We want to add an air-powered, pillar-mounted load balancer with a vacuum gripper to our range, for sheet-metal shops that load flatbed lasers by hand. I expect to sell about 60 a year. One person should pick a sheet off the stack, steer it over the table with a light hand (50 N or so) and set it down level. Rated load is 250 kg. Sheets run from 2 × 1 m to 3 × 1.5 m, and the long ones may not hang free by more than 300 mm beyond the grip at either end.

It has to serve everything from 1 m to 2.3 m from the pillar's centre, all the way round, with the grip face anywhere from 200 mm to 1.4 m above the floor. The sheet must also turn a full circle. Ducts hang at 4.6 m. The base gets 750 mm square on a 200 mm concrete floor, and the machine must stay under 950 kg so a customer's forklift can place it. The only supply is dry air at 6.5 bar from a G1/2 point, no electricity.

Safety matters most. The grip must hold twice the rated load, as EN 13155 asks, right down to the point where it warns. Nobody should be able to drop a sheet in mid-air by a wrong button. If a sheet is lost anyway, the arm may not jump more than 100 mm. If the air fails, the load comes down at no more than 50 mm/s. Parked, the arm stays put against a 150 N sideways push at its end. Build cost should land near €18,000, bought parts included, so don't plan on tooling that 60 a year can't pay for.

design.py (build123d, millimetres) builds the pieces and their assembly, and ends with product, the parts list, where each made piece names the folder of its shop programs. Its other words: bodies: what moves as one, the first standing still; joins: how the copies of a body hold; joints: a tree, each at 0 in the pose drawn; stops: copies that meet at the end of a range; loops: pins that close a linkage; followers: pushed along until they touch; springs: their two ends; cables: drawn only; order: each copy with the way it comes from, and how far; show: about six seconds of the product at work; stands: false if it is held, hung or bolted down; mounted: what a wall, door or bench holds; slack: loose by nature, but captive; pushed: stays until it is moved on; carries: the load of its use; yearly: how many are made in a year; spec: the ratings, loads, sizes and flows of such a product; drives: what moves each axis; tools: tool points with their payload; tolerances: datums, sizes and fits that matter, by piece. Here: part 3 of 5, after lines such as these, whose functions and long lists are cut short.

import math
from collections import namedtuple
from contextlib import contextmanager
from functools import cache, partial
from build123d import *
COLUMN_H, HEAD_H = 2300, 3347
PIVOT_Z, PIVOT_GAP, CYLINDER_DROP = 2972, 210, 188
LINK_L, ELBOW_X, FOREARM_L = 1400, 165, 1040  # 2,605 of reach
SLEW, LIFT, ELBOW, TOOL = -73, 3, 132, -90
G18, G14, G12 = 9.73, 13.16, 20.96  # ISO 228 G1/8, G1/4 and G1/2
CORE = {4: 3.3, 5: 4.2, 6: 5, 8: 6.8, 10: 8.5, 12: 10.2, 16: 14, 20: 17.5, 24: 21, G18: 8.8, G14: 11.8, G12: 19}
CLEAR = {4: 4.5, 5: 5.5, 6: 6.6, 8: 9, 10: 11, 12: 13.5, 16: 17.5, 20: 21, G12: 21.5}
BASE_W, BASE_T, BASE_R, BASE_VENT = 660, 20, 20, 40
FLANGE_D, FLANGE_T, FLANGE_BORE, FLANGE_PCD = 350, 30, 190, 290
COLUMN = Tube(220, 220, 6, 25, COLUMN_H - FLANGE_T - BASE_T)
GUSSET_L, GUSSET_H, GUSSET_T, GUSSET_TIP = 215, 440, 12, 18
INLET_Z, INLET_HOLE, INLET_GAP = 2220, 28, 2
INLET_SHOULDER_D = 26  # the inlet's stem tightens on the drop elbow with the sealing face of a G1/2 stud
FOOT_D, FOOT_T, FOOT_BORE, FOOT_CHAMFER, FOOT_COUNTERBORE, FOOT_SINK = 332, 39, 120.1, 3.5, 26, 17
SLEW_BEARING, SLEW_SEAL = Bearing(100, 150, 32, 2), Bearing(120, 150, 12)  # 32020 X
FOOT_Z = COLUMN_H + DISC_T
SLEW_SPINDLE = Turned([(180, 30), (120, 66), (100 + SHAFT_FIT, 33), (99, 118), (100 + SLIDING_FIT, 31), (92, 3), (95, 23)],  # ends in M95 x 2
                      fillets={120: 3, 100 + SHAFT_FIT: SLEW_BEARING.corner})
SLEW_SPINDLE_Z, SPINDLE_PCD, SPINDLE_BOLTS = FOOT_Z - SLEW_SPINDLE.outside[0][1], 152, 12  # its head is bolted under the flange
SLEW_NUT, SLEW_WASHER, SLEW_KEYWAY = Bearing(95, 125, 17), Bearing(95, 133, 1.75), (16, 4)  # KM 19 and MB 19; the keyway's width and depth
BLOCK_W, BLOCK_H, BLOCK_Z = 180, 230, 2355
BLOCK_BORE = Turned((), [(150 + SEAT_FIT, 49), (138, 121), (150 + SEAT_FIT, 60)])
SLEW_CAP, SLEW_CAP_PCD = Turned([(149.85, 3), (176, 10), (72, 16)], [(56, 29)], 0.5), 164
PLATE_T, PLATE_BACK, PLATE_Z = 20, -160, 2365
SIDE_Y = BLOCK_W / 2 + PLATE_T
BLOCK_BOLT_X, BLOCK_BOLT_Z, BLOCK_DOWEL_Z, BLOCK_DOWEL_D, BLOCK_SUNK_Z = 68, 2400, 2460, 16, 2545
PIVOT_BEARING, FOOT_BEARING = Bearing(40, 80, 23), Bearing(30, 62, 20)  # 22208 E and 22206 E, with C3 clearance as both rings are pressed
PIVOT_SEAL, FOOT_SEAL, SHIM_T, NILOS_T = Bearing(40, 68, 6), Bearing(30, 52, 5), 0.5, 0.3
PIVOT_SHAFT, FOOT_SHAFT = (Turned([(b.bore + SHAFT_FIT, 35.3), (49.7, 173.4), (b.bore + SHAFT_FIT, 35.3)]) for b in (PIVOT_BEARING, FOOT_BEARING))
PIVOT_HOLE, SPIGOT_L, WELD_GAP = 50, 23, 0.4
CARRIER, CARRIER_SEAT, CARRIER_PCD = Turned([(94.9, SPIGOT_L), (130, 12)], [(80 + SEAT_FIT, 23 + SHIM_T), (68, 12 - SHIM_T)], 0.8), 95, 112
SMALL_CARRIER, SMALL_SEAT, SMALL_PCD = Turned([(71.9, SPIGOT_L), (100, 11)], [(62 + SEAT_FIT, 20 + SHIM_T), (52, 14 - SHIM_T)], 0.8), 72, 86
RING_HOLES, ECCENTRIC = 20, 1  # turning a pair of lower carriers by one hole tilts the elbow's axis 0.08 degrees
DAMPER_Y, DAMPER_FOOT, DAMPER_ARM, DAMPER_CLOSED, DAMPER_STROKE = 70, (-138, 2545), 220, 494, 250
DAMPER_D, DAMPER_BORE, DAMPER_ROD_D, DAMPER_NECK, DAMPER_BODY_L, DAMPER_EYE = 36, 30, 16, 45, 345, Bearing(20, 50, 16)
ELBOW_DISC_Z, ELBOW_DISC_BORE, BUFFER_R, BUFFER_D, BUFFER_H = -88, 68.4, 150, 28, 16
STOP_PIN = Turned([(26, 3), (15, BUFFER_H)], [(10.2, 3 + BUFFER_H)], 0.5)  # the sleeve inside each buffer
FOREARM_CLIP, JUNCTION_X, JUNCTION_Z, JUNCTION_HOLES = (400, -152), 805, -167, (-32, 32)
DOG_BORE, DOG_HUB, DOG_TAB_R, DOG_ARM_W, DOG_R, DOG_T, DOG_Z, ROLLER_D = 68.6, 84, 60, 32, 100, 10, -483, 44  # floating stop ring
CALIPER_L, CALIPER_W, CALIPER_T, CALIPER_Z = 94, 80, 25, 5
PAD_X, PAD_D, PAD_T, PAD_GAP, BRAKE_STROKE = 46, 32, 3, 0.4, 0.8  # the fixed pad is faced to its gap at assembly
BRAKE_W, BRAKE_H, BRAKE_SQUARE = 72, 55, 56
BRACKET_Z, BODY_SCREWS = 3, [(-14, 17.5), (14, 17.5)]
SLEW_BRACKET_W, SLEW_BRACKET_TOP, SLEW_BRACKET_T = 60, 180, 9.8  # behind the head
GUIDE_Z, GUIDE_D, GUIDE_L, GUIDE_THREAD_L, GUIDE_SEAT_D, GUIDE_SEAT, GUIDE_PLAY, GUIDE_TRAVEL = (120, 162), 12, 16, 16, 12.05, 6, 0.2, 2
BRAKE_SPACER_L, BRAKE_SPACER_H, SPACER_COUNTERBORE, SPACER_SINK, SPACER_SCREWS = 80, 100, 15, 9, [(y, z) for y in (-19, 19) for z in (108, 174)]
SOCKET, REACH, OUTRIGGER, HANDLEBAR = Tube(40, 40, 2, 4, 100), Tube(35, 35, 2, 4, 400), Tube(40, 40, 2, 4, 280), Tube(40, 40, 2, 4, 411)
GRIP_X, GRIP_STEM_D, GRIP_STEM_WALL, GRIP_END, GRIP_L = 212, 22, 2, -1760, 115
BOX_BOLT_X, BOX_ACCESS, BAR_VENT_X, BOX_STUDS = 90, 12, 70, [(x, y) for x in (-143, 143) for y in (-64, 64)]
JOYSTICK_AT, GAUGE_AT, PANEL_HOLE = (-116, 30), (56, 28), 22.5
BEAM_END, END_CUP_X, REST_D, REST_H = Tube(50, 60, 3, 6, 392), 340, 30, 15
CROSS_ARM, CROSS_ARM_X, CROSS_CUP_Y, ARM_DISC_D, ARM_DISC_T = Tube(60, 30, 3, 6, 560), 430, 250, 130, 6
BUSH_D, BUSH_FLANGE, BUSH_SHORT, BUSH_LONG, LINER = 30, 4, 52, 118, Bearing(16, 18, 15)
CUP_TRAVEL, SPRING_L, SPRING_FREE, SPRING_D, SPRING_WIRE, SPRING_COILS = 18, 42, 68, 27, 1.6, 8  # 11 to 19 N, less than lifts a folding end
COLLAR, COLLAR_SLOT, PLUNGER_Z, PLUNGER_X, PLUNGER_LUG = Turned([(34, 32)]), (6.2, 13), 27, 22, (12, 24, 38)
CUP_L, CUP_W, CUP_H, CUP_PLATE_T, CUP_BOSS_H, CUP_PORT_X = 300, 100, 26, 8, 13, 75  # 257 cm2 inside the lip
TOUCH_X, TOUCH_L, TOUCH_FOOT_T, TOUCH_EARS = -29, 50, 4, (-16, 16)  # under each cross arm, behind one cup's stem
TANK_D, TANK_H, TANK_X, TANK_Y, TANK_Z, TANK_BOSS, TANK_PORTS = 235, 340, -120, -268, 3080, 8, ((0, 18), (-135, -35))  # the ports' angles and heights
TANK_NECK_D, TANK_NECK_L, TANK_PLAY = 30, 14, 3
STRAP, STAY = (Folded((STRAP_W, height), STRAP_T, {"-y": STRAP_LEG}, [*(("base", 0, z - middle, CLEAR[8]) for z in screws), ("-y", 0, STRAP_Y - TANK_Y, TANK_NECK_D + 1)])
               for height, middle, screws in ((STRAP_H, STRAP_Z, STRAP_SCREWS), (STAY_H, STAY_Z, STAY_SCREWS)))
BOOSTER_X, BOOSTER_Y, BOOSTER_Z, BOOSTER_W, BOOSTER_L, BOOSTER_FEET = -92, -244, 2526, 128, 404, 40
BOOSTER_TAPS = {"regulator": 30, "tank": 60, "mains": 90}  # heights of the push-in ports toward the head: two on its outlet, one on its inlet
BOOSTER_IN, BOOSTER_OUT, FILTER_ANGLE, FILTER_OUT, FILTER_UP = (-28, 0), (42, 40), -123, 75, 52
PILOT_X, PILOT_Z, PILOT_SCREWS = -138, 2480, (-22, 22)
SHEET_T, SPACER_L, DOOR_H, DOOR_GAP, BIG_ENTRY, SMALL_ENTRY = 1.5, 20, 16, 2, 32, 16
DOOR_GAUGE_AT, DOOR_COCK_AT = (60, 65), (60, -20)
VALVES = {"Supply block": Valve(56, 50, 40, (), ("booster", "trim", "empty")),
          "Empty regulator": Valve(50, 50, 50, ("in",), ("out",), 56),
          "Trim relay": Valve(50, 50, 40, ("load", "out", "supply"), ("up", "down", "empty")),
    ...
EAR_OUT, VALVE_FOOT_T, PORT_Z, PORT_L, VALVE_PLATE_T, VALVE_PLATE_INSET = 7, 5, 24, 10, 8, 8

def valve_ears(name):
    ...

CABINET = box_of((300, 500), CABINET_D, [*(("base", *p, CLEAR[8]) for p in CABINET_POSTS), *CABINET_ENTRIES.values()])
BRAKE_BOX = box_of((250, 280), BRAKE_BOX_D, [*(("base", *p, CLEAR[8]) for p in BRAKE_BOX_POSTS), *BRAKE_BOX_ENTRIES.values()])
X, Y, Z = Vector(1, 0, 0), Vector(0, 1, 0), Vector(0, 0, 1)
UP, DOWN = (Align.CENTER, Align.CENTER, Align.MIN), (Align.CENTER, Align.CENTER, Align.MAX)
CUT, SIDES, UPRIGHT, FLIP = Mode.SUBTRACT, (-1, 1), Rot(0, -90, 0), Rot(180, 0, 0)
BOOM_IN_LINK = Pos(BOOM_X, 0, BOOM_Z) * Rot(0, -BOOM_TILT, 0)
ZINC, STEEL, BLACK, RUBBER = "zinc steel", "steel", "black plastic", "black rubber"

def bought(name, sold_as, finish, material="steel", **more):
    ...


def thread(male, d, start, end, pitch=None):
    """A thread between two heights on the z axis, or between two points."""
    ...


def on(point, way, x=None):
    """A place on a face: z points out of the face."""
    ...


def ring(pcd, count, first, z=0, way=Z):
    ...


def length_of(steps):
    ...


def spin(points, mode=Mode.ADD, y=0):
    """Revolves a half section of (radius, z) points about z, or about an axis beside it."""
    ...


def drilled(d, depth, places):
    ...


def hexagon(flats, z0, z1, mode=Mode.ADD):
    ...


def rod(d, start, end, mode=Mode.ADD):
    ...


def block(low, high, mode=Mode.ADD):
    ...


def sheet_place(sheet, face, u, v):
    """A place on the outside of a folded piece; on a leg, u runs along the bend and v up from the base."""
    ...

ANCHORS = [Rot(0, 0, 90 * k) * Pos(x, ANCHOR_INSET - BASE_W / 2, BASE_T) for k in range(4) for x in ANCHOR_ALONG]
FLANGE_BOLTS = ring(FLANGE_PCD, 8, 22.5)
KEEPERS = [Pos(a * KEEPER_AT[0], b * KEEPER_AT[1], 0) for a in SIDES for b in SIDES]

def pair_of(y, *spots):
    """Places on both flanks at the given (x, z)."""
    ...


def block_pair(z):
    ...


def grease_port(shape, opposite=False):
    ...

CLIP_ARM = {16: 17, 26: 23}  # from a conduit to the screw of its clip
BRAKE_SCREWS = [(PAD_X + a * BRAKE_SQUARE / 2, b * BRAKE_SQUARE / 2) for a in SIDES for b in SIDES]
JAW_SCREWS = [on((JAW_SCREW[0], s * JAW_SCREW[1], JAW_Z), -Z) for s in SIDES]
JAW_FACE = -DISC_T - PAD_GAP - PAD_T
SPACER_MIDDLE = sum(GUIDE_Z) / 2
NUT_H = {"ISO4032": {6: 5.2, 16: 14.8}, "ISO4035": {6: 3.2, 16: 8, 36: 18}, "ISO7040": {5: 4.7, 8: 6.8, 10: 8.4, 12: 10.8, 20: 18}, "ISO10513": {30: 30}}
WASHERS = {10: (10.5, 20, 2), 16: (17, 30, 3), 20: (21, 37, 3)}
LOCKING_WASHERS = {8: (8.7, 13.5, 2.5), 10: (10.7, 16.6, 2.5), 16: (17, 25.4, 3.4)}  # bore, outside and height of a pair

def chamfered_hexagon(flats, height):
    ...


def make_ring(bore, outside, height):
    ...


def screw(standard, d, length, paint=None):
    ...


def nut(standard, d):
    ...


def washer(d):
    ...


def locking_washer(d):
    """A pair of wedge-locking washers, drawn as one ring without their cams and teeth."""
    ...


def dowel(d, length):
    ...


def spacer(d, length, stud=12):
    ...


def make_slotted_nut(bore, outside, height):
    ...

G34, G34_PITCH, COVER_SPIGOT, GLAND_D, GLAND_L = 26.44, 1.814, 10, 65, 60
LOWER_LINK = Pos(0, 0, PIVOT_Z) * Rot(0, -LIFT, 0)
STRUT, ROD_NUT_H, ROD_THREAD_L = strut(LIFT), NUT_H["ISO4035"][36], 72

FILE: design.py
# ======== Dampers; z runs from the foot's eye to the rod's
# Free both ways up to 0.6 m/s at the tool. Faster upward, they lock and give 3,100 N there against the 2,460 N of a lost sheet; the arm stands within 60 mm and then creeps.
DAMPER = f"hydraulic safety damper {DAMPER_D} x {DAMPER_STROKE}, locks above 95 mm/s inward, 10 kN relief, spherical eyes {DAMPER_EYE.bore}"
DAMPER_GUIDE_L, DAMPER_PISTON_L = 40, 25
DAMPER_FLOOR = DAMPER_NECK + DAMPER_BODY_L - DAMPER_GUIDE_L - DAMPER_STROKE - DAMPER_PISTON_L


def damper_eye():
    """Its ball is drawn in one with it."""
    rod(DAMPER_EYE.outside, Y * -6.5, Y * 6.5)
    rod(DAMPER_EYE.bore + 6, Y * -DAMPER_EYE.width / 2, Y * DAMPER_EYE.width / 2)
    rod(DAMPER_EYE.bore, Y * -DAMPER_EYE.width, Y * DAMPER_EYE.width, CUT)


@bought("Damper body", DAMPER, "black paint", grams=1400)
def make_damper_body():
    top = DAMPER_NECK + DAMPER_BODY_L
    with BuildPart() as part:
        spin([(0, 18), (6, 18), (12, DAMPER_NECK), (DAMPER_D / 2, DAMPER_NECK), (DAMPER_D / 2, top - 2), (DAMPER_D / 2 - 2, top), (0, top)])
        damper_eye()
        rod(DAMPER_BORE, DAMPER_FLOOR, top - DAMPER_GUIDE_L, CUT)
        rod(DAMPER_ROD_D + 0.1, DAMPER_FLOOR, top, CUT)
    return part.part


@bought("Damper rod", DAMPER, "chrome", grams=850)
def make_damper_rod():
    """z = 0 is its eye."""
    end = DAMPER_FLOOR - DAMPER_CLOSED
    with BuildPart() as part:
        spin([(0, end), (DAMPER_BORE / 2 - 0.05, end), (DAMPER_BORE / 2 - 0.05, end + DAMPER_PISTON_L), (DAMPER_ROD_D / 2, end + DAMPER_PISTON_L), (DAMPER_ROD_D / 2, -30), (6, -18), (0, -18)])
        damper_eye()
    return part.part


# ======== Air fittings; z = 0 is the face that they are screwed against
def fitting(size, stud, flats, height):
    hexagon(flats, 0, height)
    rod(size, -stud, 0)


@bought("Silencer", "sintered silencer G3/4 with an exhaust throttle of 6 mm", "brass", "brass", grams=90, threads=[thread(True, G34, 0, -12, G34_PITCH)])
def make_silencer():
    with BuildPart() as part:
        fitting(G34, 12, 28, 8)
        rod(23, 8, 46)
        rod(17, 0, 43, CUT)
        rod(6, -12, 0, CUT)
    return part.part


DESCENT_L = 90


@bought("Descent valve", "hose-rupture valve G3/4, 10 mm push-in, 10 bar, shuts above 1500 l/min outward to a bleed of 1.2 mm", "brass", "brass", grams=200, threads=[thread(True, G34, 0, -12, G34_PITCH)])
def make_descent_valve():
    with BuildPart() as part:
        fitting(G34, 12, 28, 50)
        rod(17, 50, DESCENT_L)
        rod(10, -12, DESCENT_L, CUT)
    return part.part


FERRULE_UP, FERRULE_OUT, NIPPLE_L = 28, 70, 55


@bought("Hose nipple", "hose fitting G1/2 with ferrule", ZINC, threads=[thread(True, G12, 0, -12)])
def make_hose_nipple():
    with BuildPart() as part:
        fitting(G12, 12, 24, 10)
        rod(17, 10, 18)
        rod(24, 18, NIPPLE_L)
        rod(12, -12, NIPPLE_L, CUT)
    return part.part


DROP_PORT = on((-16, 0, SLEW_SPINDLE_Z - INLET_Z), -X)


def tapped_hole(d, place, depth):
    return thread(False, d, place.position, (place * Pos(0, 0, -depth)).position)


@bought("Drop elbow", "long steel elbow G1/2, male and female", ZINC, threads=[thread(True, G12, 0, -12), tapped_hole(G12, DROP_PORT, 14)])
def make_drop_elbow():
    """Under the spindle; the inlet elbow is screwed into it through the column's wall."""
    half, drop = -DROP_PORT.position.X, DROP_PORT.position.Z
    with BuildPart() as part:
        rod(G12, -12, 0)
        block((-half, -half, 0), (half, half, drop + half))
        rod(13, -12, drop + 7, CUT)
        drilled(G12, 14, [DROP_PORT])
    return part.part


def make_hose_elbow(stud):
    with BuildPart() as part:
        fitting(G12, stud, 27, 10)
        if stud > 12:
            rod(INLET_SHOULDER_D, 12 - stud, 0)
        rod(22, 10, FERRULE_UP + 11)
        rod(18, (0, 0, FERRULE_UP), (30, 0, FERRULE_UP))
        rod(25, (28, 0, FERRULE_UP), (FERRULE_OUT, 0, FERRULE_UP))
        rod(13, -stud, FERRULE_UP + 7, CUT)
        rod(12, (0, 0, FERRULE_UP), (FERRULE_OUT, 0, FERRULE_UP), CUT)
    return part.part


INLET_STEM = COLUMN.w / 2 + INLET_GAP + DROP_PORT.position.X + 12
for name, kind, stud in (("Hose elbow", "swivel", 12), ("Inlet elbow", "long-stem swivel", INLET_STEM)):
    bought(name, f"{kind} hose elbow G1/2 with ferrule", ZINC, threads=[thread(True, G12, 12 - stud, -stud)])(partial(make_hose_elbow, stud))


COCK_L, COCK_UP = 150, 20


@bought("Main cock", "lockable 3/2 shut-off and exhaust ball valve G1/2, ISO 4414, with hose ferrule and a plug for the shop's air point", "nickel", "brass", grams=520)
def make_main_cock():
    """At the far end of the floor hose, which leaves along +x; a padlock goes through its lever."""
    with BuildPart() as part:
        block((-100, -COCK_UP, -COCK_UP), (-55, COCK_UP, COCK_UP))
        for d, start, end in ((26, -45, 0), (20, -55, -45), (27, -116, -100), (16, -COCK_L, -116)):
            rod(d, X * start, X * end)
        rod(18, (-78, -COCK_UP, 0), (-78, -50, 0))  # silencer
        rod(14, (-78, 0, COCK_UP), (-78, 0, 32))
        block((-90, -9, 32), (15, 9, 36))
        rod(8, (-50, 0, 32), (-50, 0, 36), CUT)
        rod(12, X * -COCK_L, X * 0, CUT)
    return part.part


@bought("Safety valve", "safety valve G1/2, 11 bar", "brass", "brass", threads=[thread(True, G12, 0, -15)])
def make_safety_valve():
    with BuildPart() as part:
        fitting(G12, 15, 27, 12)
        spin([(0, 12), (10, 12), (10, 55), (7, 58), (7, 66), (0, 70)])
        rod(10, -15, 40, CUT)
    return part.part


@bought("Drain cock", "drain cock G1/2", "nickel", "brass", threads=[thread(True, G12, 0, -15)])
def make_drain_cock():
    with BuildPart() as part:
        fitting(G12, 15, 27, 12)
        spin([(0, 12), (8, 12), (8, 22), (12, 22), (12, 32), (6, 34), (6, 46), (0, 46)])
        rod(8, -15, 20, CUT)
    return part.part


UNION, UNION_OUT = "rotary air union G1/2", (-16, 0, 62)


@bought("Union stem", UNION, STEEL, threads=[thread(True, G12, 0, -14)])
def make_union_stem():
    with BuildPart() as part:
        fitting(G12, 14, 24, 16)
        rod(16, 16, 46)
        rod(11, -14, 46, CUT)
    return part.part


@bought("Union body", UNION, "nickel", "brass", threads=[thread(False, G12, UNION_OUT, (-2, 0, UNION_OUT[2]))])
def make_union_body():
    with BuildPart() as part:
        spin([(0, 17), (24, 17), (24, 33), (12, 38), (12, 47), (0, 47)])
        block((-16, -16, 47), (16, 16, 77))
        rod(16.05, 17, 46.5, CUT)
        rod(11, 46, 66, CUT)
        rod(G12, UNION_OUT, (-2, 0, UNION_OUT[2]), CUT)
    return part.part


UNION_BUSH_Z = 21  # it turns the union's body with the head, and keeps dust out of the cap
bought("Union bush", "rubber ring 47 x 56 x 9", RUBBER, "rubber NBR")(partial(make_ring, 47.4, SLEW_CAP.inside[0][0] + 0.4, 9))


TANK_END, TANK_PORT_R = TANK_H / 2 + TANK_BOSS, 128
TANK_MOUTHS = [on((0, 0, s * (TANK_END + TANK_NECK_L)), Z * s) for s in SIDES] + [Rot(0, 0, a) * on((TANK_PORT_R, 0, z), X, -Z) for a, z in TANK_PORTS]


@bought("Tank nut", "bulkhead nut M30 x 1.5", ZINC, threads=[thread(False, TANK_NECK_D, 0, 8, 1.5)])
def make_tank_nut():
    with BuildPart() as part:
        chamfered_hexagon(36, 8)
        rod(TANK_NECK_D, 0, 8, CUT)
    return part.part


@bought("Tank", "air receiver 12 l, 11 bar, four G1/2 ports, two of them in mounting necks M30 x 1.5", "#0f6fd6 paint", grams=6500,
        threads=[*(tapped_hole(G12, p, 16) for p in TANK_MOUTHS), thread(True, TANK_NECK_D, -TANK_END, -TANK_END - TANK_NECK_L, 1.5)])
def make_tank():
    dome, wall = 62, 3
    with BuildPart() as part:
        for inset, mode in ((0, Mode.ADD), (wall, CUT)):
            r, straight = TANK_D / 2 - inset, TANK_H / 2 - dome
            with BuildSketch(Plane.XZ):
                Rectangle(2 * r, 2 * straight)
                with Locations((0, straight), (0, -straight)):
                    Ellipse(r, dome - inset)
                split(bisect_by=Plane.YZ)
            revolve(axis=Axis.Z, mode=mode)
        spin([(TANK_D / 2 - 1, -4), (TANK_D / 2 + 1.5, -2), (TANK_D / 2 + 1.5, 2), (TANK_D / 2 - 1, 4)])  # the welded seam
        for s in SIDES:
            rod(44, s * (TANK_H / 2 - wall), s * TANK_END)
        with Locations(*TANK_MOUTHS):
            Cylinder(TANK_NECK_D / 2, TANK_NECK_L, align=DOWN)
        drilled(G12, 16, TANK_MOUTHS)
        drilled(CORE[G12], 30, TANK_MOUTHS)
    return part.part


BOOSTER, BOOSTER_BLOCK = "air pressure booster 1:2 with check valves, set to 10 bar, G1/2", 62
BOOSTER_SCREWS = [(a * BOOSTER_FEET, b * BOOSTER_FEET) for a in SIDES for b in SIDES]
BOOSTER_FACE, GOVERNOR_T = on((0, -BOOSTER_W / 2, BOOSTER_W / 2), -Y, X), 22
BOOSTER_PORTS = {name: on((12 - BOOSTER_BLOCK, BOOSTER_W / 2 + PORT_L, z), Y) for name, z in BOOSTER_TAPS.items()}
GOVERNOR_SCREWS, GOVERNOR_GAUGES = [Pos(s * 32, -28, 0) for s in SIDES], [Pos(s * 21, 26, 8) for s in SIDES]


@bought("Booster", BOOSTER, "aluminium", "aluminium", grams=8000,
        threads=[*(thread(False, G12, (*p, BOOSTER_W), (*p, BOOSTER_W - 14)) for p in (BOOSTER_IN, BOOSTER_OUT)), *(thread(False, 8, (*p, 0), (*p, 18)) for p in BOOSTER_SCREWS),
                 *(tapped_hole(5, BOOSTER_FACE * p, 12) for p in GOVERNOR_SCREWS)])
def make_booster():
    half, end = BOOSTER_W / 2, BOOSTER_L / 2
    with BuildPart() as part:
        block((-BOOSTER_BLOCK, -half, 0), (BOOSTER_BLOCK, half, BOOSTER_W))
        rod(110, (-end, 0, half), (end, 0, half))
        for x in (-end, end - 16):
            with BuildSketch(Plane.YZ.offset(x)) as cover:
                with Locations((0, half)):
                    RegularPolygon(half + 2, 8, major_radius=False, rotation=22.5)
                fillet(cover.vertices(), 14)
            extrude(amount=16)
        drilled(100, 1.5, [on((s * end, 0, half), X * s) for s in SIDES])
        for angle in (30, 150, 270):
            spot = (Y * 60).rotate(Axis.X, angle) + Z * half
            rod(8, spot - X * (end + 4), spot + X * (end + 4))
        with Locations(*BOOSTER_PORTS.values()):
            Cylinder(6, PORT_L, align=DOWN)
        drilled(G12, 14, [Pos(*p, BOOSTER_W) for p in (BOOSTER_IN, BOOSTER_OUT)])
        drilled(8, 18, [on((*p, 0), -Z) for p in BOOSTER_SCREWS])
        drilled(5, 12, [BOOSTER_FACE * p for p in GOVERNOR_SCREWS])
    return part.part


@bought("Booster governor", BOOSTER, "black paint", "aluminium", grams=400, threads=[tapped_hole(G18, p, 8) for p in GOVERNOR_GAUGES])
def make_booster_governor():
    with BuildPart() as part:
        block((-42, -56, 0), (42, 0, GOVERNOR_T))
        block((-42, 0, 0), (42, 48, 8))
        rod(18, (0, -28, GOVERNOR_T), (0, -28, GOVERNOR_T + 12))
        drilled(CLEAR[5], GOVERNOR_T, [p * Pos(0, 0, GOVERNOR_T) for p in GOVERNOR_SCREWS])
        drilled(G18, 8, GOVERNOR_GAUGES)
    return part.part


@bought("Booster gauge", "pressure gauge 38, 16 bar, G1/8", "white plastic", "ABS", grams=40, threads=[thread(True, G18, 0, -7)])
def make_booster_gauge():
    with BuildPart() as part:
        spin([(0, -7), (G18 / 2, -7), (G18 / 2, 0), (19, 0), (19, 19), (18, 20), (0, 20)])
    return part.part


@bought("Filter pipe", "pipe elbow with nipple G1/2", "nickel", "brass", threads=[thread(True, G12, 0, -12), thread(True, G12, (FILTER_OUT, 0, FILTER_UP), (FILTER_OUT + 12, 0, FILTER_UP))])
def make_filter_pipe():
    with BuildPart() as part:
        fitting(G12, 12, 24, 10)
        rod(26, 10, FILTER_UP + 14)
        rod(24, (0, 0, FILTER_UP), (FILTER_OUT, 0, FILTER_UP))
        rod(33, (30, 0, FILTER_UP), (58, 0, FILTER_UP))
        rod(G12, (FILTER_OUT, 0, FILTER_UP), (FILTER_OUT + 12, 0, FILTER_UP))
        rod(14, -12, FILTER_UP + 8, CUT)
        rod(13, (0, 0, FILTER_UP), (FILTER_OUT + 12, 0, FILTER_UP), CUT)
    return part.part


FILTER_W = 70


@bought("Filter", "air filter G1/2, 5 um, metal bowl with drain", "#d9dbd8 paint", "aluminium", grams=550,
        threads=[thread(False, G12, (s * FILTER_W / 2, 0, 0), (s * (FILTER_W / 2 - 14), 0, 0)) for s in SIDES])
def make_filter():
    with BuildPart() as part:
        Box(FILTER_W, FILTER_W, 50)
        fillet(part.edges().filter_by(Axis.Z), 12)
        spin([(0, -25), (31, -25), (31, -50), (28, -52), (28, -125), (22, -135), (11, -137), (11, -165), (5, -168), (5, -182), (0, -182)])
        rod(50, -120, -20, CUT)
        rod(G12, (-FILTER_W / 2, 0, 0), (FILTER_W / 2, 0, 0), CUT)
        rod(14, -21, 0, CUT)
    return part.part


@bought("Pilot regulator", "filter regulator G1/4 for the controls, 10 to 6 bar", "aluminium", "aluminium", grams=450)
def make_pilot_regulator():
    with BuildPart() as part:
        block((-20, -35, 0), (20, 35, 45))
        rod(26, (0, -35, 24), (0, -105, 24))
        rod(20, (20, 0, 27), (45, 0, 27))
        rod(48, (62, -30, 27), (62, 32, 27))
        drilled(CLEAR[5], 45, [Pos(0, v, 45) for v in PILOT_SCREWS])
    return part.part


def port_pitch(valve):
    return valve.w / max(len(valve.low), len(valve.high))


def valve_port(name, label):
    """The mouth of a push-in port."""
    valve = VALVES[name]
    end, row = (-1, valve.low) if label in valve.low else (1, valve.high)
    return on(((row.index(label) - (len(row) - 1) / 2) * port_pitch(valve), end * (valve.h / 2 + PORT_L), min(PORT_Z, valve.depth - 10)), Y * end)


SUPPLY_INLET = on((0, -VALVES["Supply block"].h / 2, PORT_Z), -Y, X)


def make_valve(name):
    """It stands on a foot with two ears."""
    valve, ears = VALVES[name], valve_ears(name)
    with BuildPart() as part:
        Box(valve.w, valve.h, valve.depth, align=UP)
        Box(2 * (ears[1] + EAR_OUT), 18, VALVE_FOOT_T, align=UP)
        with Locations(*(valve_port(name, label) for label in valve.low + valve.high)):
            Cylinder(min(port_pitch(valve) - 1, 16) / 2, PORT_L, align=DOWN)
        if valve.knob:
            spin([(0, valve.depth), (0.45 * valve.w, valve.depth), (0.3 * valve.w, valve.depth + valve.knob / 2), (0.3 * valve.w, valve.depth + valve.knob), (0, valve.depth + valve.knob)])
        if name == "Supply block":
            drilled(G12, 14, [SUPPLY_INLET])
        drilled(CLEAR[5], VALVE_FOOT_T, [Pos(u, 0, VALVE_FOOT_T) for u in ears])
    return part.part


bought("Supply block", "distributor block G1/2, 10 bar", "aluminium", "aluminium", grams=300, threads=[tapped_hole(G12, SUPPLY_INLET, 14)])(partial(make_valve, "Supply block"))
for name, sold_as, grams in (
        ("Empty regulator", "precision regulator, 10 bar, set to 3.1 bar", 330),
        ("Trim relay", "pneumatic summing relay, 10 bar, with two trim pilots of 1.2 bar at 6", 240),
        ("Volume booster", "relieving volume booster 1:1, 10 bar, inlet and exhaust throttled to 4 mm", 900),
        ("Blocking valve", "air-piloted 2/2 poppet valve, normally shut, tight both ways, 10 bar, with a gauge port", 260),
        ("Selector valve", "air-piloted 3/2 poppet valve, normally open, 10 bar, changes over at 5 bar", 220),
        ("Release valve", "3/2 sequence valve with 0.5 s delay, 10 bar, open below 2.5 bar", 260),
        ("Lowering valve", "air-piloted 2/2 poppet valve, normally open, 10 bar, with a silenced exhaust throttle of 1.2 mm", 90),
        ("Load valve", "pilot-operated check valve, springless, with a throttle of 0.5 mm on its piloted way", 70),
        ("Load memory", "air reservoir 0.2 l, 10 bar, with an air-piloted 2/2 vent valve of 4 mm", 240), ("Down valve", "shuttle valve", 50),
        ("Air manifold", "push-in distributor block, five ports", 110), ("Handle manifold", "push-in distributor block, four ports", 60),
        ("Brake valve", "air-piloted 3/2 valve, normally shut, with two outlets", 260),
        ("Supply switch", "5/2 sequence valve, 10 bar, changes over at 8.2 bar", 110), ("Mains valve", "air-piloted 3/2 valve, normally shut, 10 bar, opens at 5 bar", 80),
        ("Dump valve", "air-piloted 2/2 valve, normally open, 10 bar, with a silencer, and a shuttle valve on its pilot", 110),
        ("Grip valve", "5/2 impulse valve, with two outlets on one side", 70), ("Start valve", "self-holding 3/2 valve, normally shut, spring return", 70),
        ("Vacuum switch", "vacuum-piloted 3/2 valve with a piped exhaust, open above -0.65 bar", 80),
        ("Loss switch", "vacuum-piloted 3/2 valve, opens at -0.65 bar and shuts at -0.5", 80)):
    bought(name, sold_as, "aluminium", "aluminium", grams=grams)(partial(make_valve, name))

# ======== Brake cylinder, in the caliper's frame
BRAKE, BRAKE_Z, BRAKE_PORT = "spring-applied brake cylinder 63 x 5, 2.8 kN, released by 6 bar on two pistons", CALIPER_Z + CALIPER_T, (24, -46, 58)


@bought("Brake cylinder", BRAKE, "aluminium", "aluminium", grams=520)
def make_brake_cylinder():
    with BuildPart() as part:
        with Locations((PAD_X, 0, BRAKE_Z)):
            Box(BRAKE_W, BRAKE_W, BRAKE_H, align=UP)
        fillet(part.edges().filter_by(Axis.Z), 6)
        rod(48, (PAD_X, 0, BRAKE_Z + BRAKE_H), (PAD_X, 0, BRAKE_Z + BRAKE_H + 20))
        rod(10, (BRAKE_PORT[0], -BRAKE_W / 2, 40), (BRAKE_PORT[0], BRAKE_PORT[1], 40))
        rod(12, (*BRAKE_PORT[:2], 33), BRAKE_PORT)
        rod(11, (PAD_X, -BRAKE_W / 2, BRAKE_Z + 40), (PAD_X, -BRAKE_W / 2 - 10, BRAKE_Z + 40))  # breather
        drilled(5, 4, [on((PAD_X + BRAKE_W / 2, s * 17, BRAKE_Z + 9), X) for s in SIDES])
        with BuildSketch(Plane.XY.offset(BRAKE_Z + 46)) as seam:
            with Locations((PAD_X, 0)):
                Rectangle(BRAKE_W, BRAKE_W)
                RectangleRounded(BRAKE_W - 1.2, BRAKE_W - 1.2, 5.4, mode=CUT)
        extrude(seam.sketch, 0.8, mode=CUT)
        rod(63, (PAD_X, 0, BRAKE_Z + 20), (PAD_X, 0, BRAKE_Z + 42), CUT)
        rod(PAD_D + 0.1, (PAD_X, 0, BRAKE_Z), (PAD_X, 0, BRAKE_Z + 20), CUT)
        drilled(CLEAR[6], BRAKE_H, [Pos(x, y, BRAKE_Z + BRAKE_H) for x, y in BRAKE_SCREWS])
    return part.part


@bought("Brake piston", BRAKE, STEEL, grams=300)
def make_brake_piston():
    """The springs and the second piston are left out."""
    with BuildPart() as part:
        rod(PAD_D, BRAKE_STROKE + PAD_T, BRAKE_Z + 30)
        rod(62.9, BRAKE_Z + 30, BRAKE_Z + 42)
    return part.part


@bought("Brake pad", "friction lining disc 32 x 3", "#4a3b2e plastic", "phenolic laminate")
def make_brake_pad():
    with BuildPart() as part:
        rod(PAD_D, 0, PAD_T)
    return part.part


# ======== Buffers, clips and plugs
@bought("End rest", "stick-on rubber buffer 30 x 15", RUBBER, "rubber NR")
def make_end_rest():
    with BuildPart() as part:
        rod(REST_D, 0, REST_H)
    return part.part


for name, d, finish in (("Elbow buffer", BUFFER_D, "#8a4a1e plastic"), ("Tool buffer", ROLLER_D, BLACK)):
    bought(name, f"polyurethane tube {d} x 14.5, 90 Shore A", finish, "TPU")(partial(make_ring, STOP_PIN.outside[1][0] - 0.5, d, BUFFER_H))
bought("Stem liner", "PTFE-lined plain bearing {} x {} x {}".format(*LINER), "bronze")(partial(make_ring, LINER.bore, LINER.outside + 0.03, LINER.width))
HOSE_CLIP_UP = 8


@bought("Hose clip", "stick-on guide for an 8 mm tube", "#b9bcbf plastic", "PA6")
def make_hose_clip():
    with BuildPart() as part:
        Box(18, 18, 2 * HOSE_CLIP_UP, align=UP)
        rod(9, (-9, 0, HOSE_CLIP_UP), (9, 0, HOSE_CLIP_UP), CUT)
    return part.part


def make_clip(d, length=14, wall=2.5):
    """Its screw is at the origin, and the conduit runs along x."""
    ends = [(s * length / 2, -CLIP_ARM[d], d / 2 + 2.5) for s in SIDES]
    with BuildPart() as part:
        rod(d + 2 * wall, *ends)
        block((-7, -CLIP_ARM[d], 0), (7, 7, 2))
        rod(d + 0.6, *ends, CUT)
        rod(CLEAR[4], 0, 2, CUT)
        if wall > 2.5:
            split(bisect_by=Plane.XY)
    return part.part


def make_grommet(hole, bore, wall):
    """z = 0 is the outside of the sheet."""
    r = hole / 2
    with BuildPart() as part:
        spin([(bore / 2, 3), (r + 3, 2), (r + 3, 0), (r, 0), (r, -wall), (r + 0.8, -wall), (r - 0.5, -wall - 3), (bore / 2, -wall - 3)])
    return part.part


def make_blank(hole, wall):
    r = hole / 2
    with BuildPart() as part:
        spin([(0, 2.5), (r + 1.5, 1.5), (r + 1.5, 0), (r, 0), (r, -wall), (r + 0.4, -wall), (r - 0.6, -wall - 4), (r - 1.2, -wall - 4), (r - 1.2, 0), (0, 0)])
    return part.part


def make_plug(tube):
    with BuildPart() as part:
        with BuildSketch():
            RectangleRounded(tube.w, tube.h, tube.r)
        extrude(amount=5)
        with BuildSketch():
            RectangleRounded(tube.w - 2 * tube.wall + 0.06, tube.h - 2 * tube.wall + 0.06, tube.r - tube.wall + 0.5)
            Rectangle(tube.w - 2 * tube.wall - 5, tube.h - 2 * tube.wall - 5, mode=CUT)
        extrude(amount=-10)
    return part.part


for size in CLIP_ARM:
    bought(f"Conduit clip {size}", f"conduit clip {size}", BLACK, "PA6")(partial(make_clip, size))
bought("Conduit coupling", "conduit coupling 16 with a screw foot", BLACK, "PA6")(partial(make_clip, 16, 50, 4.5))
for name, hole, wall in (("Panel blank", PANEL_HOLE, SHEET_T), ("Handlebar blank", BOX_ACCESS, HANDLEBAR.wall)):
    bought(name, f"snap-in blanking plug {hole}", BLACK, "LDPE")(partial(make_blank, hole, wall))
for name, *sizes in (("Large grommet", BIG_ENTRY, 27, SHEET_T), ("Small grommet", SMALL_ENTRY, 11, SHEET_T)):
    bought(name, "grommet {} x {} x {}".format(*sizes), RUBBER, "rubber EPDM")(partial(make_grommet, *sizes))
for name, section in (("End plug", BEAM_END), ("Cross arm plug", CROSS_ARM), ("Handlebar plug", HANDLEBAR)):
    bought(name, f"ribbed tube plug {section.w} x {section.h}", BLACK, "LDPE")(partial(make_plug, section))
JUNCTION_D, JUNCTION_IN, JUNCTION_OUT = 42, (-70, 15, 19), (8, -68, 21)


@bought("Junction box", "conduit junction box 90 x 70 x 42 with glands", BLACK, "PA6", grams=160)
def make_junction_box():
    with BuildPart() as part:
        Box(90, 70, JUNCTION_D, align=UP)
        fillet(part.edges().filter_by(Axis.Z), 5)
        rod(34, (-45, *JUNCTION_IN[1:]), JUNCTION_IN)
        rod(34, (JUNCTION_OUT[0], -35, JUNCTION_OUT[2]), JUNCTION_OUT)
        drilled(CLEAR[5], JUNCTION_D, [Pos(x, -20, JUNCTION_D) for x in JUNCTION_HOLES])
    return part.part


# ======== Controls; 22 mm panel devices, z = 0 is the panel's face
PANEL_THREAD, DEVICE_L, SOCKET_L = [thread(True, 22, 0, -12, 1.5)], 45, 6
INLET, OUTLET, SECOND_OUTLET = DRIVE, VENT, SENSE = range(3)  # the push-in sockets on the back of a device, and of the ejector


def sockets(depth):
    return ring(11.5, 3, 90, -depth, -Z)


def panel_barrel(depth=DEVICE_L):
    rod(22, -12, 0)
    rod(21, SOCKET_L - depth, 0)
    with Locations(*sockets(depth)):
        Cylinder(4.5, SOCKET_L, align=DOWN)


def make_button():
    with BuildPart() as part:
        panel_barrel()
        spin([(0, 0), (15, 0), (15, 9), (13.5, 12), (12, 12), (12, 10), (0, 11)])
    return part.part


for name, kind in (("Push button", "spring-return"), ("Brake button", "latching")):
    bought(name, f"{kind} pneumatic 3/2 push-button valve 22 mm", BLACK, "PA6", grams=50, threads=PANEL_THREAD)(make_button)


def ticks(count, sweep, outer, length, z):
    """Engraves a scale that is open at the bottom; +y is up on the panel."""
    with Locations(*(Rot(0, 0, sweep * (k / (count - 1) - 0.5)) * Pos(0, outer - length / 2, z) for k in range(count))):
        Box(0.6, length, 0.3, align=DOWN, mode=CUT)


def make_knob(marks):
    with BuildPart() as part:
        panel_barrel()
        spin([(0, 0), (15, 0), (15, 9), (11, 9), (10, 12), (0, 12)])
        block((-3.5, -10, 9), (3.5, 10, 26))
        block((-0.8, 2, 25.5), (0.8, 10, 26), CUT)  # pointer
        if marks:
            ticks(marks, 270, 14.5, 3, 9)
    return part.part


for name, sold_as, grams, marks in (("Selector switch", "spring-centred pneumatic 5/3 selector valve 22 mm", 55, 0),
                                    ("Loaded regulator", "miniature relieving precision regulator 22 mm with backflow, 0 to 5 bar, scale in steps of 25 kg", 80, 11)):
    bought(name, sold_as, BLACK, "PA6", grams=grams, threads=PANEL_THREAD)(partial(make_knob, marks))
WHISTLE_L = 24


@bought("Whistle", "air whistle for a 22 mm panel hole, 90 dB", BLACK, "PA6", grams=25, threads=PANEL_THREAD)
def make_whistle():
    with BuildPart() as part:
        panel_barrel(WHISTLE_L)
        spin([(0, 0), (13, 0), (13, 2), (11, 3), (0, 3)])
        drilled(8, 8, [Pos(0, 0, 3)])
    return part.part


@bought("Lift lever", "proportional pneumatic up and down lever valve 22 mm, 0 to 6 bar, spring-centred", "chrome", "zinc", grams=110, threads=PANEL_THREAD)
def make_lift_lever():
    with BuildPart() as part:
        panel_barrel()
        spin([(0, 0), (21, 0), (21, 6), (14, 12), (4, 15), (4, 36), (8, 40), (8, 50), (0, 53)])
    return part.part


GAUGE = "panel gauge 50 with rear stem"


@bought("Gauge", GAUGE, "dark grey plastic", "ABS", grams=70, threads=PANEL_THREAD)
def make_gauge():
    with BuildPart() as part:
        panel_barrel()
        spin([(0, 0), (26, 0), (26, 14), (22, 16), (22, 10), (0, 10)])
    return part.part


@bought("Gauge dial", GAUGE, "white plastic", "ABS", grams=5)
def make_gauge_dial():
    with BuildPart() as part:
        rod(44, 10, 13)
        ticks(11, 270, 20, 4, 13)
    return part.part


@bought("Gauge needle", GAUGE, BLACK, "ABS")
def make_gauge_needle():
    with BuildPart() as part:
        with BuildSketch(Plane.XY.offset(13)):
            Circle(3)
            Polygon((-1.2, -6), (1.2, -6), (0.4, 17), (-0.4, 17), align=None, rotation=-40)
        extrude(amount=1)
    return part.part

bought("Ring nut", "ring nut M22 x 1.5", BLACK, "PA6", threads=[thread(False, 22, 0, 5, 1.5)])(partial(make_slotted_nut, 22, 29, 5))


@bought("Vent cock", "3/2 ball valve for a 22 mm panel hole", "brass", "brass", grams=180, threads=PANEL_THREAD)
def make_vent_cock():
    with BuildPart() as part:
        panel_barrel()
        hexagon(27, 0, 10)
        rod(14, 10, 30)
        rod(24, (0, -55, 34), (0, 25, 34))
    return part.part


EJECTOR_PORT, EJECTOR_L = (-62, 0, 42), 18


@bought("Ejector", "air-saving multistage vacuum ejector with check valve, filter and air-piloted release valve, -0.8 bar", BLACK, "PA6", grams=380, threads=PANEL_THREAD)
def make_ejector():
    with BuildPart() as part:
        panel_barrel(EJECTOR_L)
        rod(28, 0, 14)
        with Locations((0, 0, 14)):
            Box(70, 56, 66, align=UP)
        fillet(part.edges().filter_by(Axis.Z).filter_by(lambda e: e.length > 60), 8)
        rod(14, (-35, *EJECTOR_PORT[1:]), EJECTOR_PORT)
        with Locations(*(on((x, 28, z), Y) for x in (-23, -9) for z in (42, 66))):
            Cylinder(3.5, 2, align=UP)  # screw heads
    return part.part


@bought("Clamp lever", "adjustable clamping lever M8 x 16", "#f2571b paint", "zinc", threads=[thread(True, 8, 0, 16)])
def make_clamp_lever():
    """z = 0 is its tip."""
    with BuildPart() as part:
        spin([(0, 0), (3.2, 0), (4, 0.8), (4, 16), (7, 16), (9, 26), (9, 42), (0, 43)])
        rod(11, (0, 0, 35), (65, 0, 48))
    return part.part


@bought("Grip", "handle grip 22 x 115 with guard", RUBBER, "rubber NR")
def make_grip():
    with BuildPart() as part:
        spin([(0, -4), (14, -4), (16.5, 0), (16.5, GRIP_L - 12), (26, GRIP_L - 7), (26, GRIP_L - 3), (0, GRIP_L - 3)])
        rod(GRIP_STEM_D - 0.8, 0, GRIP_L, CUT)
    return part.part


# ======== Vacuum side
CUP, CUP_FACE, CUP_THREAD_L, PUSH_UP, PUSH_OUT = "oval suction plate 300 x 100, NBR", -CUP_BOSS_H - CUP_PLATE_T, 19, 16, 21


@bought("Cup plate", CUP, "aluminium", "aluminium", threads=[thread(False, 12, 0, -CUP_THREAD_L), thread(False, G18, (CUP_PORT_X, 0, -CUP_BOSS_H), (CUP_PORT_X, 0, CUP_FACE))])
def make_cup_plate():
    with BuildPart() as part:
        with BuildSketch(Plane.XY.offset(CUP_FACE)):
            SlotOverall(CUP_L - 28, CUP_W - 26)
        extrude(amount=CUP_PLATE_T)
        with BuildSketch(Plane.XY.offset(-CUP_BOSS_H)):
            SlotOverall(96, 38)
        extrude(amount=CUP_BOSS_H)
        for s in SIDES:
            rod(13, (s * 35, 0, 0), (s * 35, 0, 7))
        rod(12, -CUP_THREAD_L, 0, CUT)
        drilled(G18, CUP_PLATE_T, [Pos(CUP_PORT_X, 0, -CUP_BOSS_H)])
    return part.part


@bought("Cup seal", CUP, "#d8232a rubber", "rubber NBR")
def make_cup_seal():
    with BuildPart() as part:
        for top, inset, rim, mode in ((0, 22, 0, Mode.ADD), (8, 38, 6, CUT)):
            with BuildSketch(Plane.XY.offset(CUP_FACE - top)):
                SlotOverall(CUP_L - inset, CUP_W - inset)
            with BuildSketch(Plane.XY.offset(CUP_FACE - CUP_H)):
                SlotOverall(CUP_L - rim, CUP_W - rim)
            loft(ruled=True, mode=mode)
        drilled(8, CUP_H, [Pos(CUP_PORT_X, 0, CUP_FACE)])
    return part.part


def push_in(start, height, size=G18, flats=13):
    fitting(size, 7, flats, 6)
    rod(12, 6, height + 7)
    rod(13.5, (start, 0, height), (PUSH_OUT, 0, height))
    rod(6, -7, height, CUT)
    rod(8, (start if start < 0 else -4, 0, height), (PUSH_OUT, 0, height), CUT)


@bought("Push-in tee", "push-in tee G1/4 x 8", BLACK, "PBT", grams=25, threads=[thread(True, G14, 0, -7)])
def make_push_in_tee():
    with BuildPart() as part:
        push_in(-PUSH_OUT, PUSH_UP, G14, 17)
    return part.part


TEE_SOCKETS = [on((s * 9, -PUSH_OUT, PUSH_UP), -Y) for s in SIDES]  # the two on top: ejector and reserve


@bought("Stem tee", "push-in distributor with four sockets of 8, on a blind G1/4 stud", BLACK, "PBT", grams=30, threads=[thread(True, G14, 0, -7)])
def make_stem_tee():
    with BuildPart() as part:
        fitting(G14, 7, 17, PUSH_UP - 7)
        block((-PUSH_OUT, -8, PUSH_UP - 7), (PUSH_OUT, 7, PUSH_UP + 7))
        with Locations(*TEE_SOCKETS):
            Cylinder(6.75, PUSH_OUT - 8, align=DOWN)
        rod(8, (-PUSH_OUT, 0, PUSH_UP), (PUSH_OUT, 0, PUSH_UP), CUT)
        drilled(7.8, PUSH_OUT, TEE_SOCKETS)
    return part.part


@bought("Push-in elbow", "push-in elbow G1/8 x 8", BLACK, "PBT", grams=15, threads=[thread(True, G18, 0, -7)])
def make_push_in_elbow():
    with BuildPart() as part:
        push_in(0, PUSH_UP)
    return part.part


CUP_VALVE, CUP_VALVE_UP = "mini ball valve G1/8 with 8 mm push-in elbow", 62


@bought("Cup valve", CUP_VALVE, "nickel", "brass", grams=60, threads=[thread(True, G18, 0, -7)])
def make_cup_valve():
    with BuildPart() as part:
        hexagon(17, 12, 42)
        push_in(0, CUP_VALVE_UP)
    return part.part


@bought("Cup valve handle", CUP_VALVE, "red plastic", "PA6")
def make_cup_valve_handle():
    with BuildPart() as part:
        rod(16, 0, 7)
        block((-17, -3.5, 3), (17, 3.5, 12))
    return part.part


TOUCH, TOUCH_TIP = "plunger-operated 3/2 valve, normally shut, opens after 8 mm of 18, 3 N", BUSH_SHORT + SPRING_L + CUP_BOSS_H - CROSS_ARM.h
TOUCH_PORTS, TOUCH_SEAT = [on((-16, s * 5, 14), -X) for s in SIDES], TOUCH_L - 8


@bought("Touch valve", TOUCH, BLACK, "PA6", grams=25)
def make_touch_valve():
    """z points down from the arm."""
    with BuildPart() as part:
        Box(16, 20, TOUCH_L, align=UP)
        Box(16, 2 * TOUCH_EARS[1] + 10, TOUCH_FOOT_T, align=UP)
        with Locations(*TOUCH_PORTS):
            Cylinder(4, 8, align=DOWN)
        drilled(CLEAR[4], TOUCH_FOOT_T, [Pos(0, y, TOUCH_FOOT_T) for y in TOUCH_EARS])
        rod(12.1, TOUCH_SEAT - CUP_TRAVEL - 8, TOUCH_SEAT, CUT)
        rod(7.1, TOUCH_SEAT, TOUCH_L, CUT)
    return part.part


@bought("Touch plunger", TOUCH, "stainless steel", grams=10)
def make_touch_plunger():
    """It rides on the cup's plate, which rises only when the sheet lies on something."""
    with BuildPart() as part:
        spin([(0, TOUCH_SEAT - 7), (6, TOUCH_SEAT - 7), (6, TOUCH_SEAT - 1), (3.5, TOUCH_SEAT - 1), (3.5, TOUCH_TIP - 1), (2.5, TOUCH_TIP), (0, TOUCH_TIP)])
    return part.part


@bought("Index plunger", "index plunger M10, pin 6", BLACK, threads=[thread(True, 10, 0, -PLUNGER_LUG[0])])
def make_index_plunger():
    with BuildPart() as part:
        rod(6, COLLAR_SLOT[1] + 0.5 - PLUNGER_X - PLUNGER_LUG[0], 16)
        fitting(10, PLUNGER_LUG[0], 12, 5)
        spin([(0, 12), (5, 12), (9, 22), (9, 27), (0, 29)])
    return part.part


FLOOR = Location()
HEAD = Rot(0, 0, SLEW)
LOWER = HEAD * LOWER_LINK
UPPER = Pos(0, 0, PIVOT_GAP) * LOWER
BOOM = LOWER * BOOM_IN_LINK
STRUT_AT = HEAD * Pos(0, 0, PIVOT_Z - CYLINDER_DROP) * Rot(0, -math.degrees(math.atan2(STRUT.Z, STRUT.X)), 0)
BARREL = STRUT_AT * on((0, 0, 0), X, Y)
DAMPER_RUN = (Pos(0, 0, PIVOT_GAP) * LOWER_LINK * Pos(-DAMPER_ARM, 0, 0)).position - Vector(DAMPER_FOOT[0], 0, DAMPER_FOOT[1])
DAMPER_AT = HEAD * Pos(DAMPER_FOOT[0], 0, DAMPER_FOOT[1]) * Rot(0, math.degrees(math.atan2(DAMPER_RUN.X, DAMPER_RUN.Z)), 0)
DAMPERS = {side: (f"{name} damper", f"{name} damper rod") for side, name in zip(SIDES, ("near", "far"))}
KNUCKLE = LOWER * Pos(LINK_L, 0, 0) * Rot(0, LIFT, 0)
ELBOW_AXIS = KNUCKLE * Pos(ELBOW_X, 0, 0)
FORE = ELBOW_AXIS * Rot(0, 0, ELBOW)
TIP = FORE * Pos(FOREARM_L, 0, 0)
SHAFT_AT = TIP * Rot(0, 0, TOOL)

# ======== Assembly, in its order
PLACES, BODIES, JOINS, STEPS = {}, {"column": []}, [], [[]]


def direction(frame, way):
    return [round(v, 5) for v in (Location((0, 0, 0), frame.orientation) * Pos(way)).position]


def point(frame, *at):
    return [round(v, 3) for v in (frame * Pos(*at)).position]


def copy(name, body, place):
    PLACES.setdefault(name, []).append(place)
    BODIES.setdefault(body, []).append(label := f"{name}-{len(PLACES[name])}")
    return label


def step(copies, frame, way=Z, travel=60, then=None):
    """The copies come in against `way` of that frame; `then` is a second move on their way out."""
    moves = {"path": [direction(frame, way * travel), direction(frame, then)]} if then else {"from": direction(frame, way), "travel": travel}
    last = STEPS[-1][-1] if STEPS[-1] else {}
    if {**last, "put": 0} == {**moves, "put": 0} and len(copies) == 1 and all(c.rpartition("-")[0] == copies[0].rpartition("-")[0] for c in last["put"]):
        last["put"] += copies
    else:
        STEPS[-1].append({"put": list(copies), **moves})


def fit(name, body, *places, way=Z, travel=60, then=None, **joins):
    """Puts in a copy at each place, along its own axis; weld=[...], press=[...] and the like join it to those copies."""
    labels = []
    for place in places:
        labels.append(copy(name, body, place))
        step(labels[-1:], place, way, travel, then)
        JOINS.extend([labels[-1], other, how] for how, others in joins.items() for other in others)
    return labels


def screws(standard, d, length, body, places, paint=None, then=None):
    return fit(screw(standard, d, length, paint), body, *places, travel=length + 2, then=then)


def locked_screws(d, length, body, places):
    """Cap screws through thin plate stretch too little to keep their preload, so each bears on a locking washer."""
    for place in places:
        fit(locking_washer(d), body, place, travel=length + 2)
        screws("ISO4762", d, length, body, [place * Pos(0, 0, LOCKING_WASHERS[d][2])])


def unit(frame, *parts, way=Z, travel=60):
    """The parts (name, body, place in the frame) of one bought unit go in together."""
    labels = [copy(name, body, frame * place) for name, body, place in parts]
    step(labels, frame, way, travel)
    return labels


@contextmanager
def aside(name, frame, way=Z, travel=300):
    """What is fitted within is built aside and put in as one."""
    STEPS.append([])
    yield
    steps = STEPS.pop()
    STEPS[-1] += [{"group": name, "steps": steps}, {"put": [f"@{name}"], "from": direction(frame, way), "travel": travel}]


def at(frame, places, lift=0):
    return [frame * p * Pos(0, 0, lift) for p in places]


def standing(y, x=0, z=0):
    """A plate in the xz plane whose face z = 0 lies at y; it reaches toward -y."""
    return on((x, y, z), -Y, X)


def both_sides(near, t, x=0, z=0):
    """Two plates of thickness t, from `near` outward."""
    return [standing(-near, x, z), standing(near + t, x, z)]


def cone_places(frame, low, high):
    """Two taper roller bearings back to back; low and high are the backs of their cones."""
    return frame * Pos(0, 0, low), frame * Pos(0, 0, high) * FLIP


def lower_cone(axis, seal, cone, spindle, housing_body, spindle_body, kind=None):
    """The seal goes on first, and the cone is pressed on behind it by its own ring; a split ring later pushes the seal into the housing."""
    fit(f"{axis} seal", housing_body, seal, travel=260)
    fit(f"{kind or axis} bearing cone", spindle_body, cone, travel=260, press=spindle)


def bearing_cups(axis, cones, housing, body, lower=None):
    for kind, cone in zip((lower or axis, axis), cones):
        fit(f"{kind} bearing cup", body, cone, way=-Z, travel=80, press=housing)
    JOINS.append([f"{axis} seal-1", *housing, "press"])


def pivot_shaft(body, frame, *welded, name="Pivot shaft"):
    return fit(name, body, frame * standing(length_of(PIVOT_SHAFT.outside) / 2), travel=260, weld=welded)[0]


def bearing_carrier(name, body, frame, side, shaft, shaft_body):
    kind, bearing, shape, pcd = ("Foot", FOOT_BEARING, SMALL_CARRIER, SMALL_PCD) if name == "Cylinder carrier" else ("Pivot", PIVOT_BEARING, CARRIER, CARRIER_PCD)
    place, height, eccentric = frame * on((0, side * (SIDE_Y - SPIGOT_L), 0), Y * side, X), length_of(shape.outside), name == "Lower carrier"
    seat = place * Pos(0, side * ECCENTRIC * eccentric, 0)
    fit(f"{kind} grease ring", shaft_body, place * Pos(0, 0, -NILOS_T))
    with aside(f"{name} {len(PLACES.get(name, ())) + 1}", place, travel=40):
        housing = fit(name, body, seat * Rot(0, 0, 180 * (eccentric and side > 0)))[0]
        fit(f"{kind} shim", body, place * Pos(0, 0, bearing.width), way=-Z, travel=30)
        inner, outer = unit(place, (f"{kind} bearing inner", shaft_body, FLOOR), (f"{kind} bearing outer", body, FLOOR), way=-Z, travel=30)
        fit("Long grease nipple" if body == "head" and side > 0 else "Grease nipple", body, seat * grease_port(shape), travel=10)
        if eccentric:
            screws("ISO4026", 6, 6, body, [seat * grease_port(shape, True)])
    JOINS.extend([[outer, housing, "press"], [inner, shaft, "press"]])
    fit(f"{kind} seal", body, place * Pos(0, 0, height) * FLIP, way=-Z, travel=15, press=[housing])
    screws("ISO7380", 6, 25, body, at(seat, ring(pcd, 4, 45, height)))


CALIPERS = {}


def caliper(name, body, frame, bracket, t, fixings=()):
    """Without fixings, it floats on two guide screws in the head's spacer."""
    with aside(name, frame, X, 120):
        fit("Caliper body", body, frame * Pos(0, 0, CALIPER_Z))
        with aside(f"{name} jaw", frame, -Z, 30):
            jaw = fit("Caliper jaw", body, frame)
            fit("Brake pad", body, frame * Pos(PAD_X, 0, JAW_FACE), glue=jaw)
        screws("ISO10642", 8, 45, body, at(frame, JAW_SCREWS))
        fit(bracket, body, frame * on((-t, 0, 0), X, Y), way=-Z)
        screws("ISO10642", 10, round(t) + 20, body, [frame * on((-t, y, z), -X) for y, z in BODY_SCREWS])
    screws("ISO10642", 10, 30, body, [frame * on((0, y, z), X) for y, z in fixings])
    if not fixings:
        fit("Guide screw", "head", *(frame * on((GUIDE_L - GUIDE_SEAT - t, 0, z), X) for z in GUIDE_Z), travel=35)
    with aside(f"{name} cylinder", frame, Z, 40):
        case, piston = unit(frame, ("Brake cylinder", body, FLOOR), ("Brake piston", name, Pos(PAD_X, 0, 0)))
        pad = fit("Brake pad", name, frame * Pos(PAD_X, 0, BRAKE_STROKE), way=-Z, glue=[piston])[0]
    screws("ISO4762", 6, 70, body, [frame * Pos(x, y, BRAKE_Z + BRAKE_H) for x, y in BRAKE_SCREWS])
    CALIPERS[name] = (body, frame, case, piston, pad)


def buffer(name, body, place, t):
    """It stands on a plate of thickness t, and is bolted through it."""
    pin = fit("Stop pin", body, place)
    label = fit(name, body, place * Pos(0, 0, STOP_PIN.outside[0][1]), travel=20, press=pin)[0]
    screws("ISO4017", 10, 45, body, [place * Pos(0, 0, -t) * FLIP])
    fit(washer(10), body, top := place * Pos(0, 0, length_of(STOP_PIN.outside)), travel=25)
    fit(nut("ISO7040", 10), body, top * Pos(0, 0, WASHERS[10][2]), travel=25)
    return label


def grommets(body, frame, sheet, box):
    for face, u, v, d in sheet.holes:
        if d in (BIG_ENTRY, SMALL_ENTRY):
            fit("Large grommet" if d == BIG_ENTRY else "Small grommet", body, frame * sheet_place(sheet, face, u, v), travel=10, snap=box)


def panel_device(name, body, place):
    if name == "Gauge":
        case, dial, needle = unit(place, *((part, body, FLOOR) for part in ("Gauge", "Gauge dial", "Gauge needle")))
        JOINS.extend([[case, dial, "glue"], [needle, dial, "glue"]])  # sold as one
    else:
        fit(name, body, place)
    fit("Ring nut", body, place * Pos(0, 0, -SHEET_T) * FLIP, travel={"Ejector": EJECTOR_L, "Whistle": WHISTLE_L}.get(name, DEVICE_L))


def lid_of(frame, depth):
    return frame * Pos(0, 0, depth + DOOR_GAP + SHEET_T) * Rot(0, 180, 0)


VALVE_PLACES = {}


def valve(name, body, place, **way_in):
    fit(name, body, place, **way_in)
    VALVE_PLACES[name] = body, place


def cabinet(name, frame, sheet, depth, posts, valves, stand_off):
    floor = SHEET_T + VALVE_PLATE_T
    fit(spacer(8, stand_off), "head", *(frame * Pos(u, v, -stand_off) for u, v in posts), travel=15)
    with aside(name, frame, travel=100):
        box = fit(name, "head", frame)
        fit(f"{name} plate", "head", frame * Pos(0, 0, SHEET_T), travel=150)
        grommets("head", frame, sheet, box)
    fit(spacer(8, round(depth + DOOR_GAP - floor), 20), "head", *(frame * Pos(u, v, floor) for u, v in posts), travel=160)
    for kind, (u, v) in valves.items():
        valve(kind, "head", frame * Pos(u, v, floor), travel=150)
        fit(screw("ISO4762", 5, 12), "head", *(frame * Pos(u + ear, v, floor + VALVE_FOOT_T) for ear in valve_ears(kind)), travel=150)
        if kind == "Supply block":
            fit("Hose nipple", "head", frame * Pos(u, v, floor) * SUPPLY_INLET, travel=13, then=Y * 150)
    with aside(f"{name} door", frame, travel=80):
        fit(f"{name} door", "head", lid_of(frame, depth))
        if sheet is BRAKE_BOX:
            for device, (u, v) in (("Gauge", DOOR_GAUGE_AT), ("Vent cock", DOOR_COCK_AT)):
                panel_device(device, "head", frame * Pos(u, v, depth + DOOR_GAP + SHEET_T))
    for u, v in posts:
        fit("Door lock" if sheet is CABINET and u < 0 else screw("ISO7380", 8, 12), "head", frame * Pos(u, v, depth + DOOR_GAP + SHEET_T), travel=14)


# All welds are MAG; screws without a lock nut or locking washer get medium thread locker, and pipe threads anaerobic sealant.
# ---- Column
base = fit("Base plate", "column", FLOOR)
column = fit("Column", "column", Pos(0, 0, BASE_T) * UPRIGHT, way=X, weld=base)
COLUMN_CORNER = (COLUMN.w / 2 - COLUMN.r) * math.sqrt(2) + COLUMN.r
fit("Gusset", "column", *(Rot(0, 0, 45 + 90 * k) * standing(GUSSET_T / 2, COLUMN_CORNER, BASE_T) for k in range(4)), way=X, travel=300, weld=base + column)
fit("Column flange", "column", Pos(0, 0, COLUMN_H - FLANGE_T), weld=column)
anchors = fit("Anchor stud", "column", *at(FLOOR, ANCHORS, 50 - BASE_T))
fit(washer(16), "column", *ANCHORS)
fit(nut("ISO4032", 16), "column", *at(FLOOR, ANCHORS, WASHERS[16][2]))
slew_disc = fit("Slew disc", "column", Pos(0, 0, COLUMN_H))
SLEW_LOW = SLEW_SPINDLE_Z + length_of(SLEW_SPINDLE.outside[:2])
SLEW_HIGH = BLOCK_Z + length_of(BLOCK_BORE.inside[:2]) + SLEW_BEARING.width
SLEW_CONES = cone_places(HEAD, SLEW_LOW, SLEW_HIGH)
with aside("Slew spindle", FLOOR):
    slew_spindle = fit("Slew spindle", "column", Pos(0, 0, SLEW_SPINDLE_Z))
    fit("Spindle flange", "column", Pos(0, 0, FOOT_Z), travel=280)
    screws("ISO4762", 12, 55, "column", ring(SPINDLE_PCD, SPINDLE_BOLTS, 0, SLEW_SPINDLE_Z, -Z))
    fit("Drop elbow", "column", Pos(0, 0, SLEW_SPINDLE_Z) * FLIP)
    lower_cone("Slew", HEAD * Pos(0, 0, BLOCK_Z + 2), SLEW_CONES[0], slew_spindle, "head", "column")
fit("Main cock", "column", MAIN_COCK := Pos(-1450, 190, COCK_UP) * Rot(0, 0, -7))
fit("Inlet elbow", "column", AIR_INLET := on((-COLUMN.w / 2 - INLET_GAP, 0, INLET_Z), -X, -Z), travel=INLET_STEM + 2)
screws("ISO4762", 16, 90, "column", at(FLOOR, FLANGE_BOLTS, FOOT_Z + FOOT_T - FOOT_SINK))
under_flange = [Pos(0, 0, COLUMN_H - FLANGE_T) * p * FLIP for p in FLANGE_BOLTS]
fit(nut("ISO4032", 16), "column", *under_flange, travel=35)
fit(nut("ISO4035", 16), "column", *at(FLOOR, under_flange, NUT_H["ISO4032"][16]), travel=20)
for p in KEEPERS:
    screws("ISO4017", 10, 50, "column", [Pos(0, 0, COLUMN_H - FLANGE_T) * p * FLIP], then=-Y * p.position.Y)

# ---- Head on its spindle
with aside("Head block", FLOOR):
    head_block = fit("Head block", "head", HEAD * Pos(0, 0, BLOCK_Z))
    bearing_cups("Slew", SLEW_CONES, head_block, "head")
    fit(dowel(BLOCK_DOWEL_D, 40), "head", *at(HEAD, pair_of(BLOCK_W / 2, *block_pair(BLOCK_DOWEL_Z)), -PLATE_T), press=head_block)
fit("Slew bearing cone", "column", SLEW_CONES[1], way=-Z, travel=80)
fit("Slew tab washer", "column", Pos(0, 0, SLEW_HIGH))
fit("Slew nut", "column", Pos(0, 0, SLEW_HIGH + SLEW_WASHER.width))
UNION_AT = HEAD * Pos(0, 0, SLEW_SPINDLE_Z + length_of(SLEW_SPINDLE.outside))
union_body = unit(UNION_AT, ("Union stem", "column", FLOOR), ("Union body", "head", FLOOR))[1:]
slew_cap = fit("Slew cap", "head", HEAD * Pos(0, 0, BLOCK_Z + BLOCK_H - SLEW_CAP.outside[0][1]), travel=90)
screws("ISO7380", 6, 20, "head", at(HEAD, ring(SLEW_CAP_PCD, 4, 45, BLOCK_Z + BLOCK_H + SLEW_CAP.outside[1][1])))
fit("Union bush", "head", UNION_AT * Pos(0, 0, UNION_BUSH_Z), travel=70, press=slew_cap + union_body)
fit("Hose nipple", "head", UNION_HOSE := UNION_AT * on(UNION_OUT, -X))
BEHIND = HEAD * Rot(0, 0, 180) * Pos(BLOCK_W / 2, 0, FOOT_Z)
fit("Brake spacer", "head", BEHIND * on((0, 0, SPACER_MIDDLE), X, Y))
screws("ISO4762", 8, 85, "head", [BEHIND * on((BRAKE_SPACER_L - SPACER_SINK, y, z), X) for y, z in SPACER_SCREWS])
caliper("slew brake", "slew caliper", SLEW_CALIPER := BEHIND * Pos(BRAKE_SPACER_L + SLEW_BRACKET_T, 0, 0), "Floating bracket", SLEW_BRACKET_T)
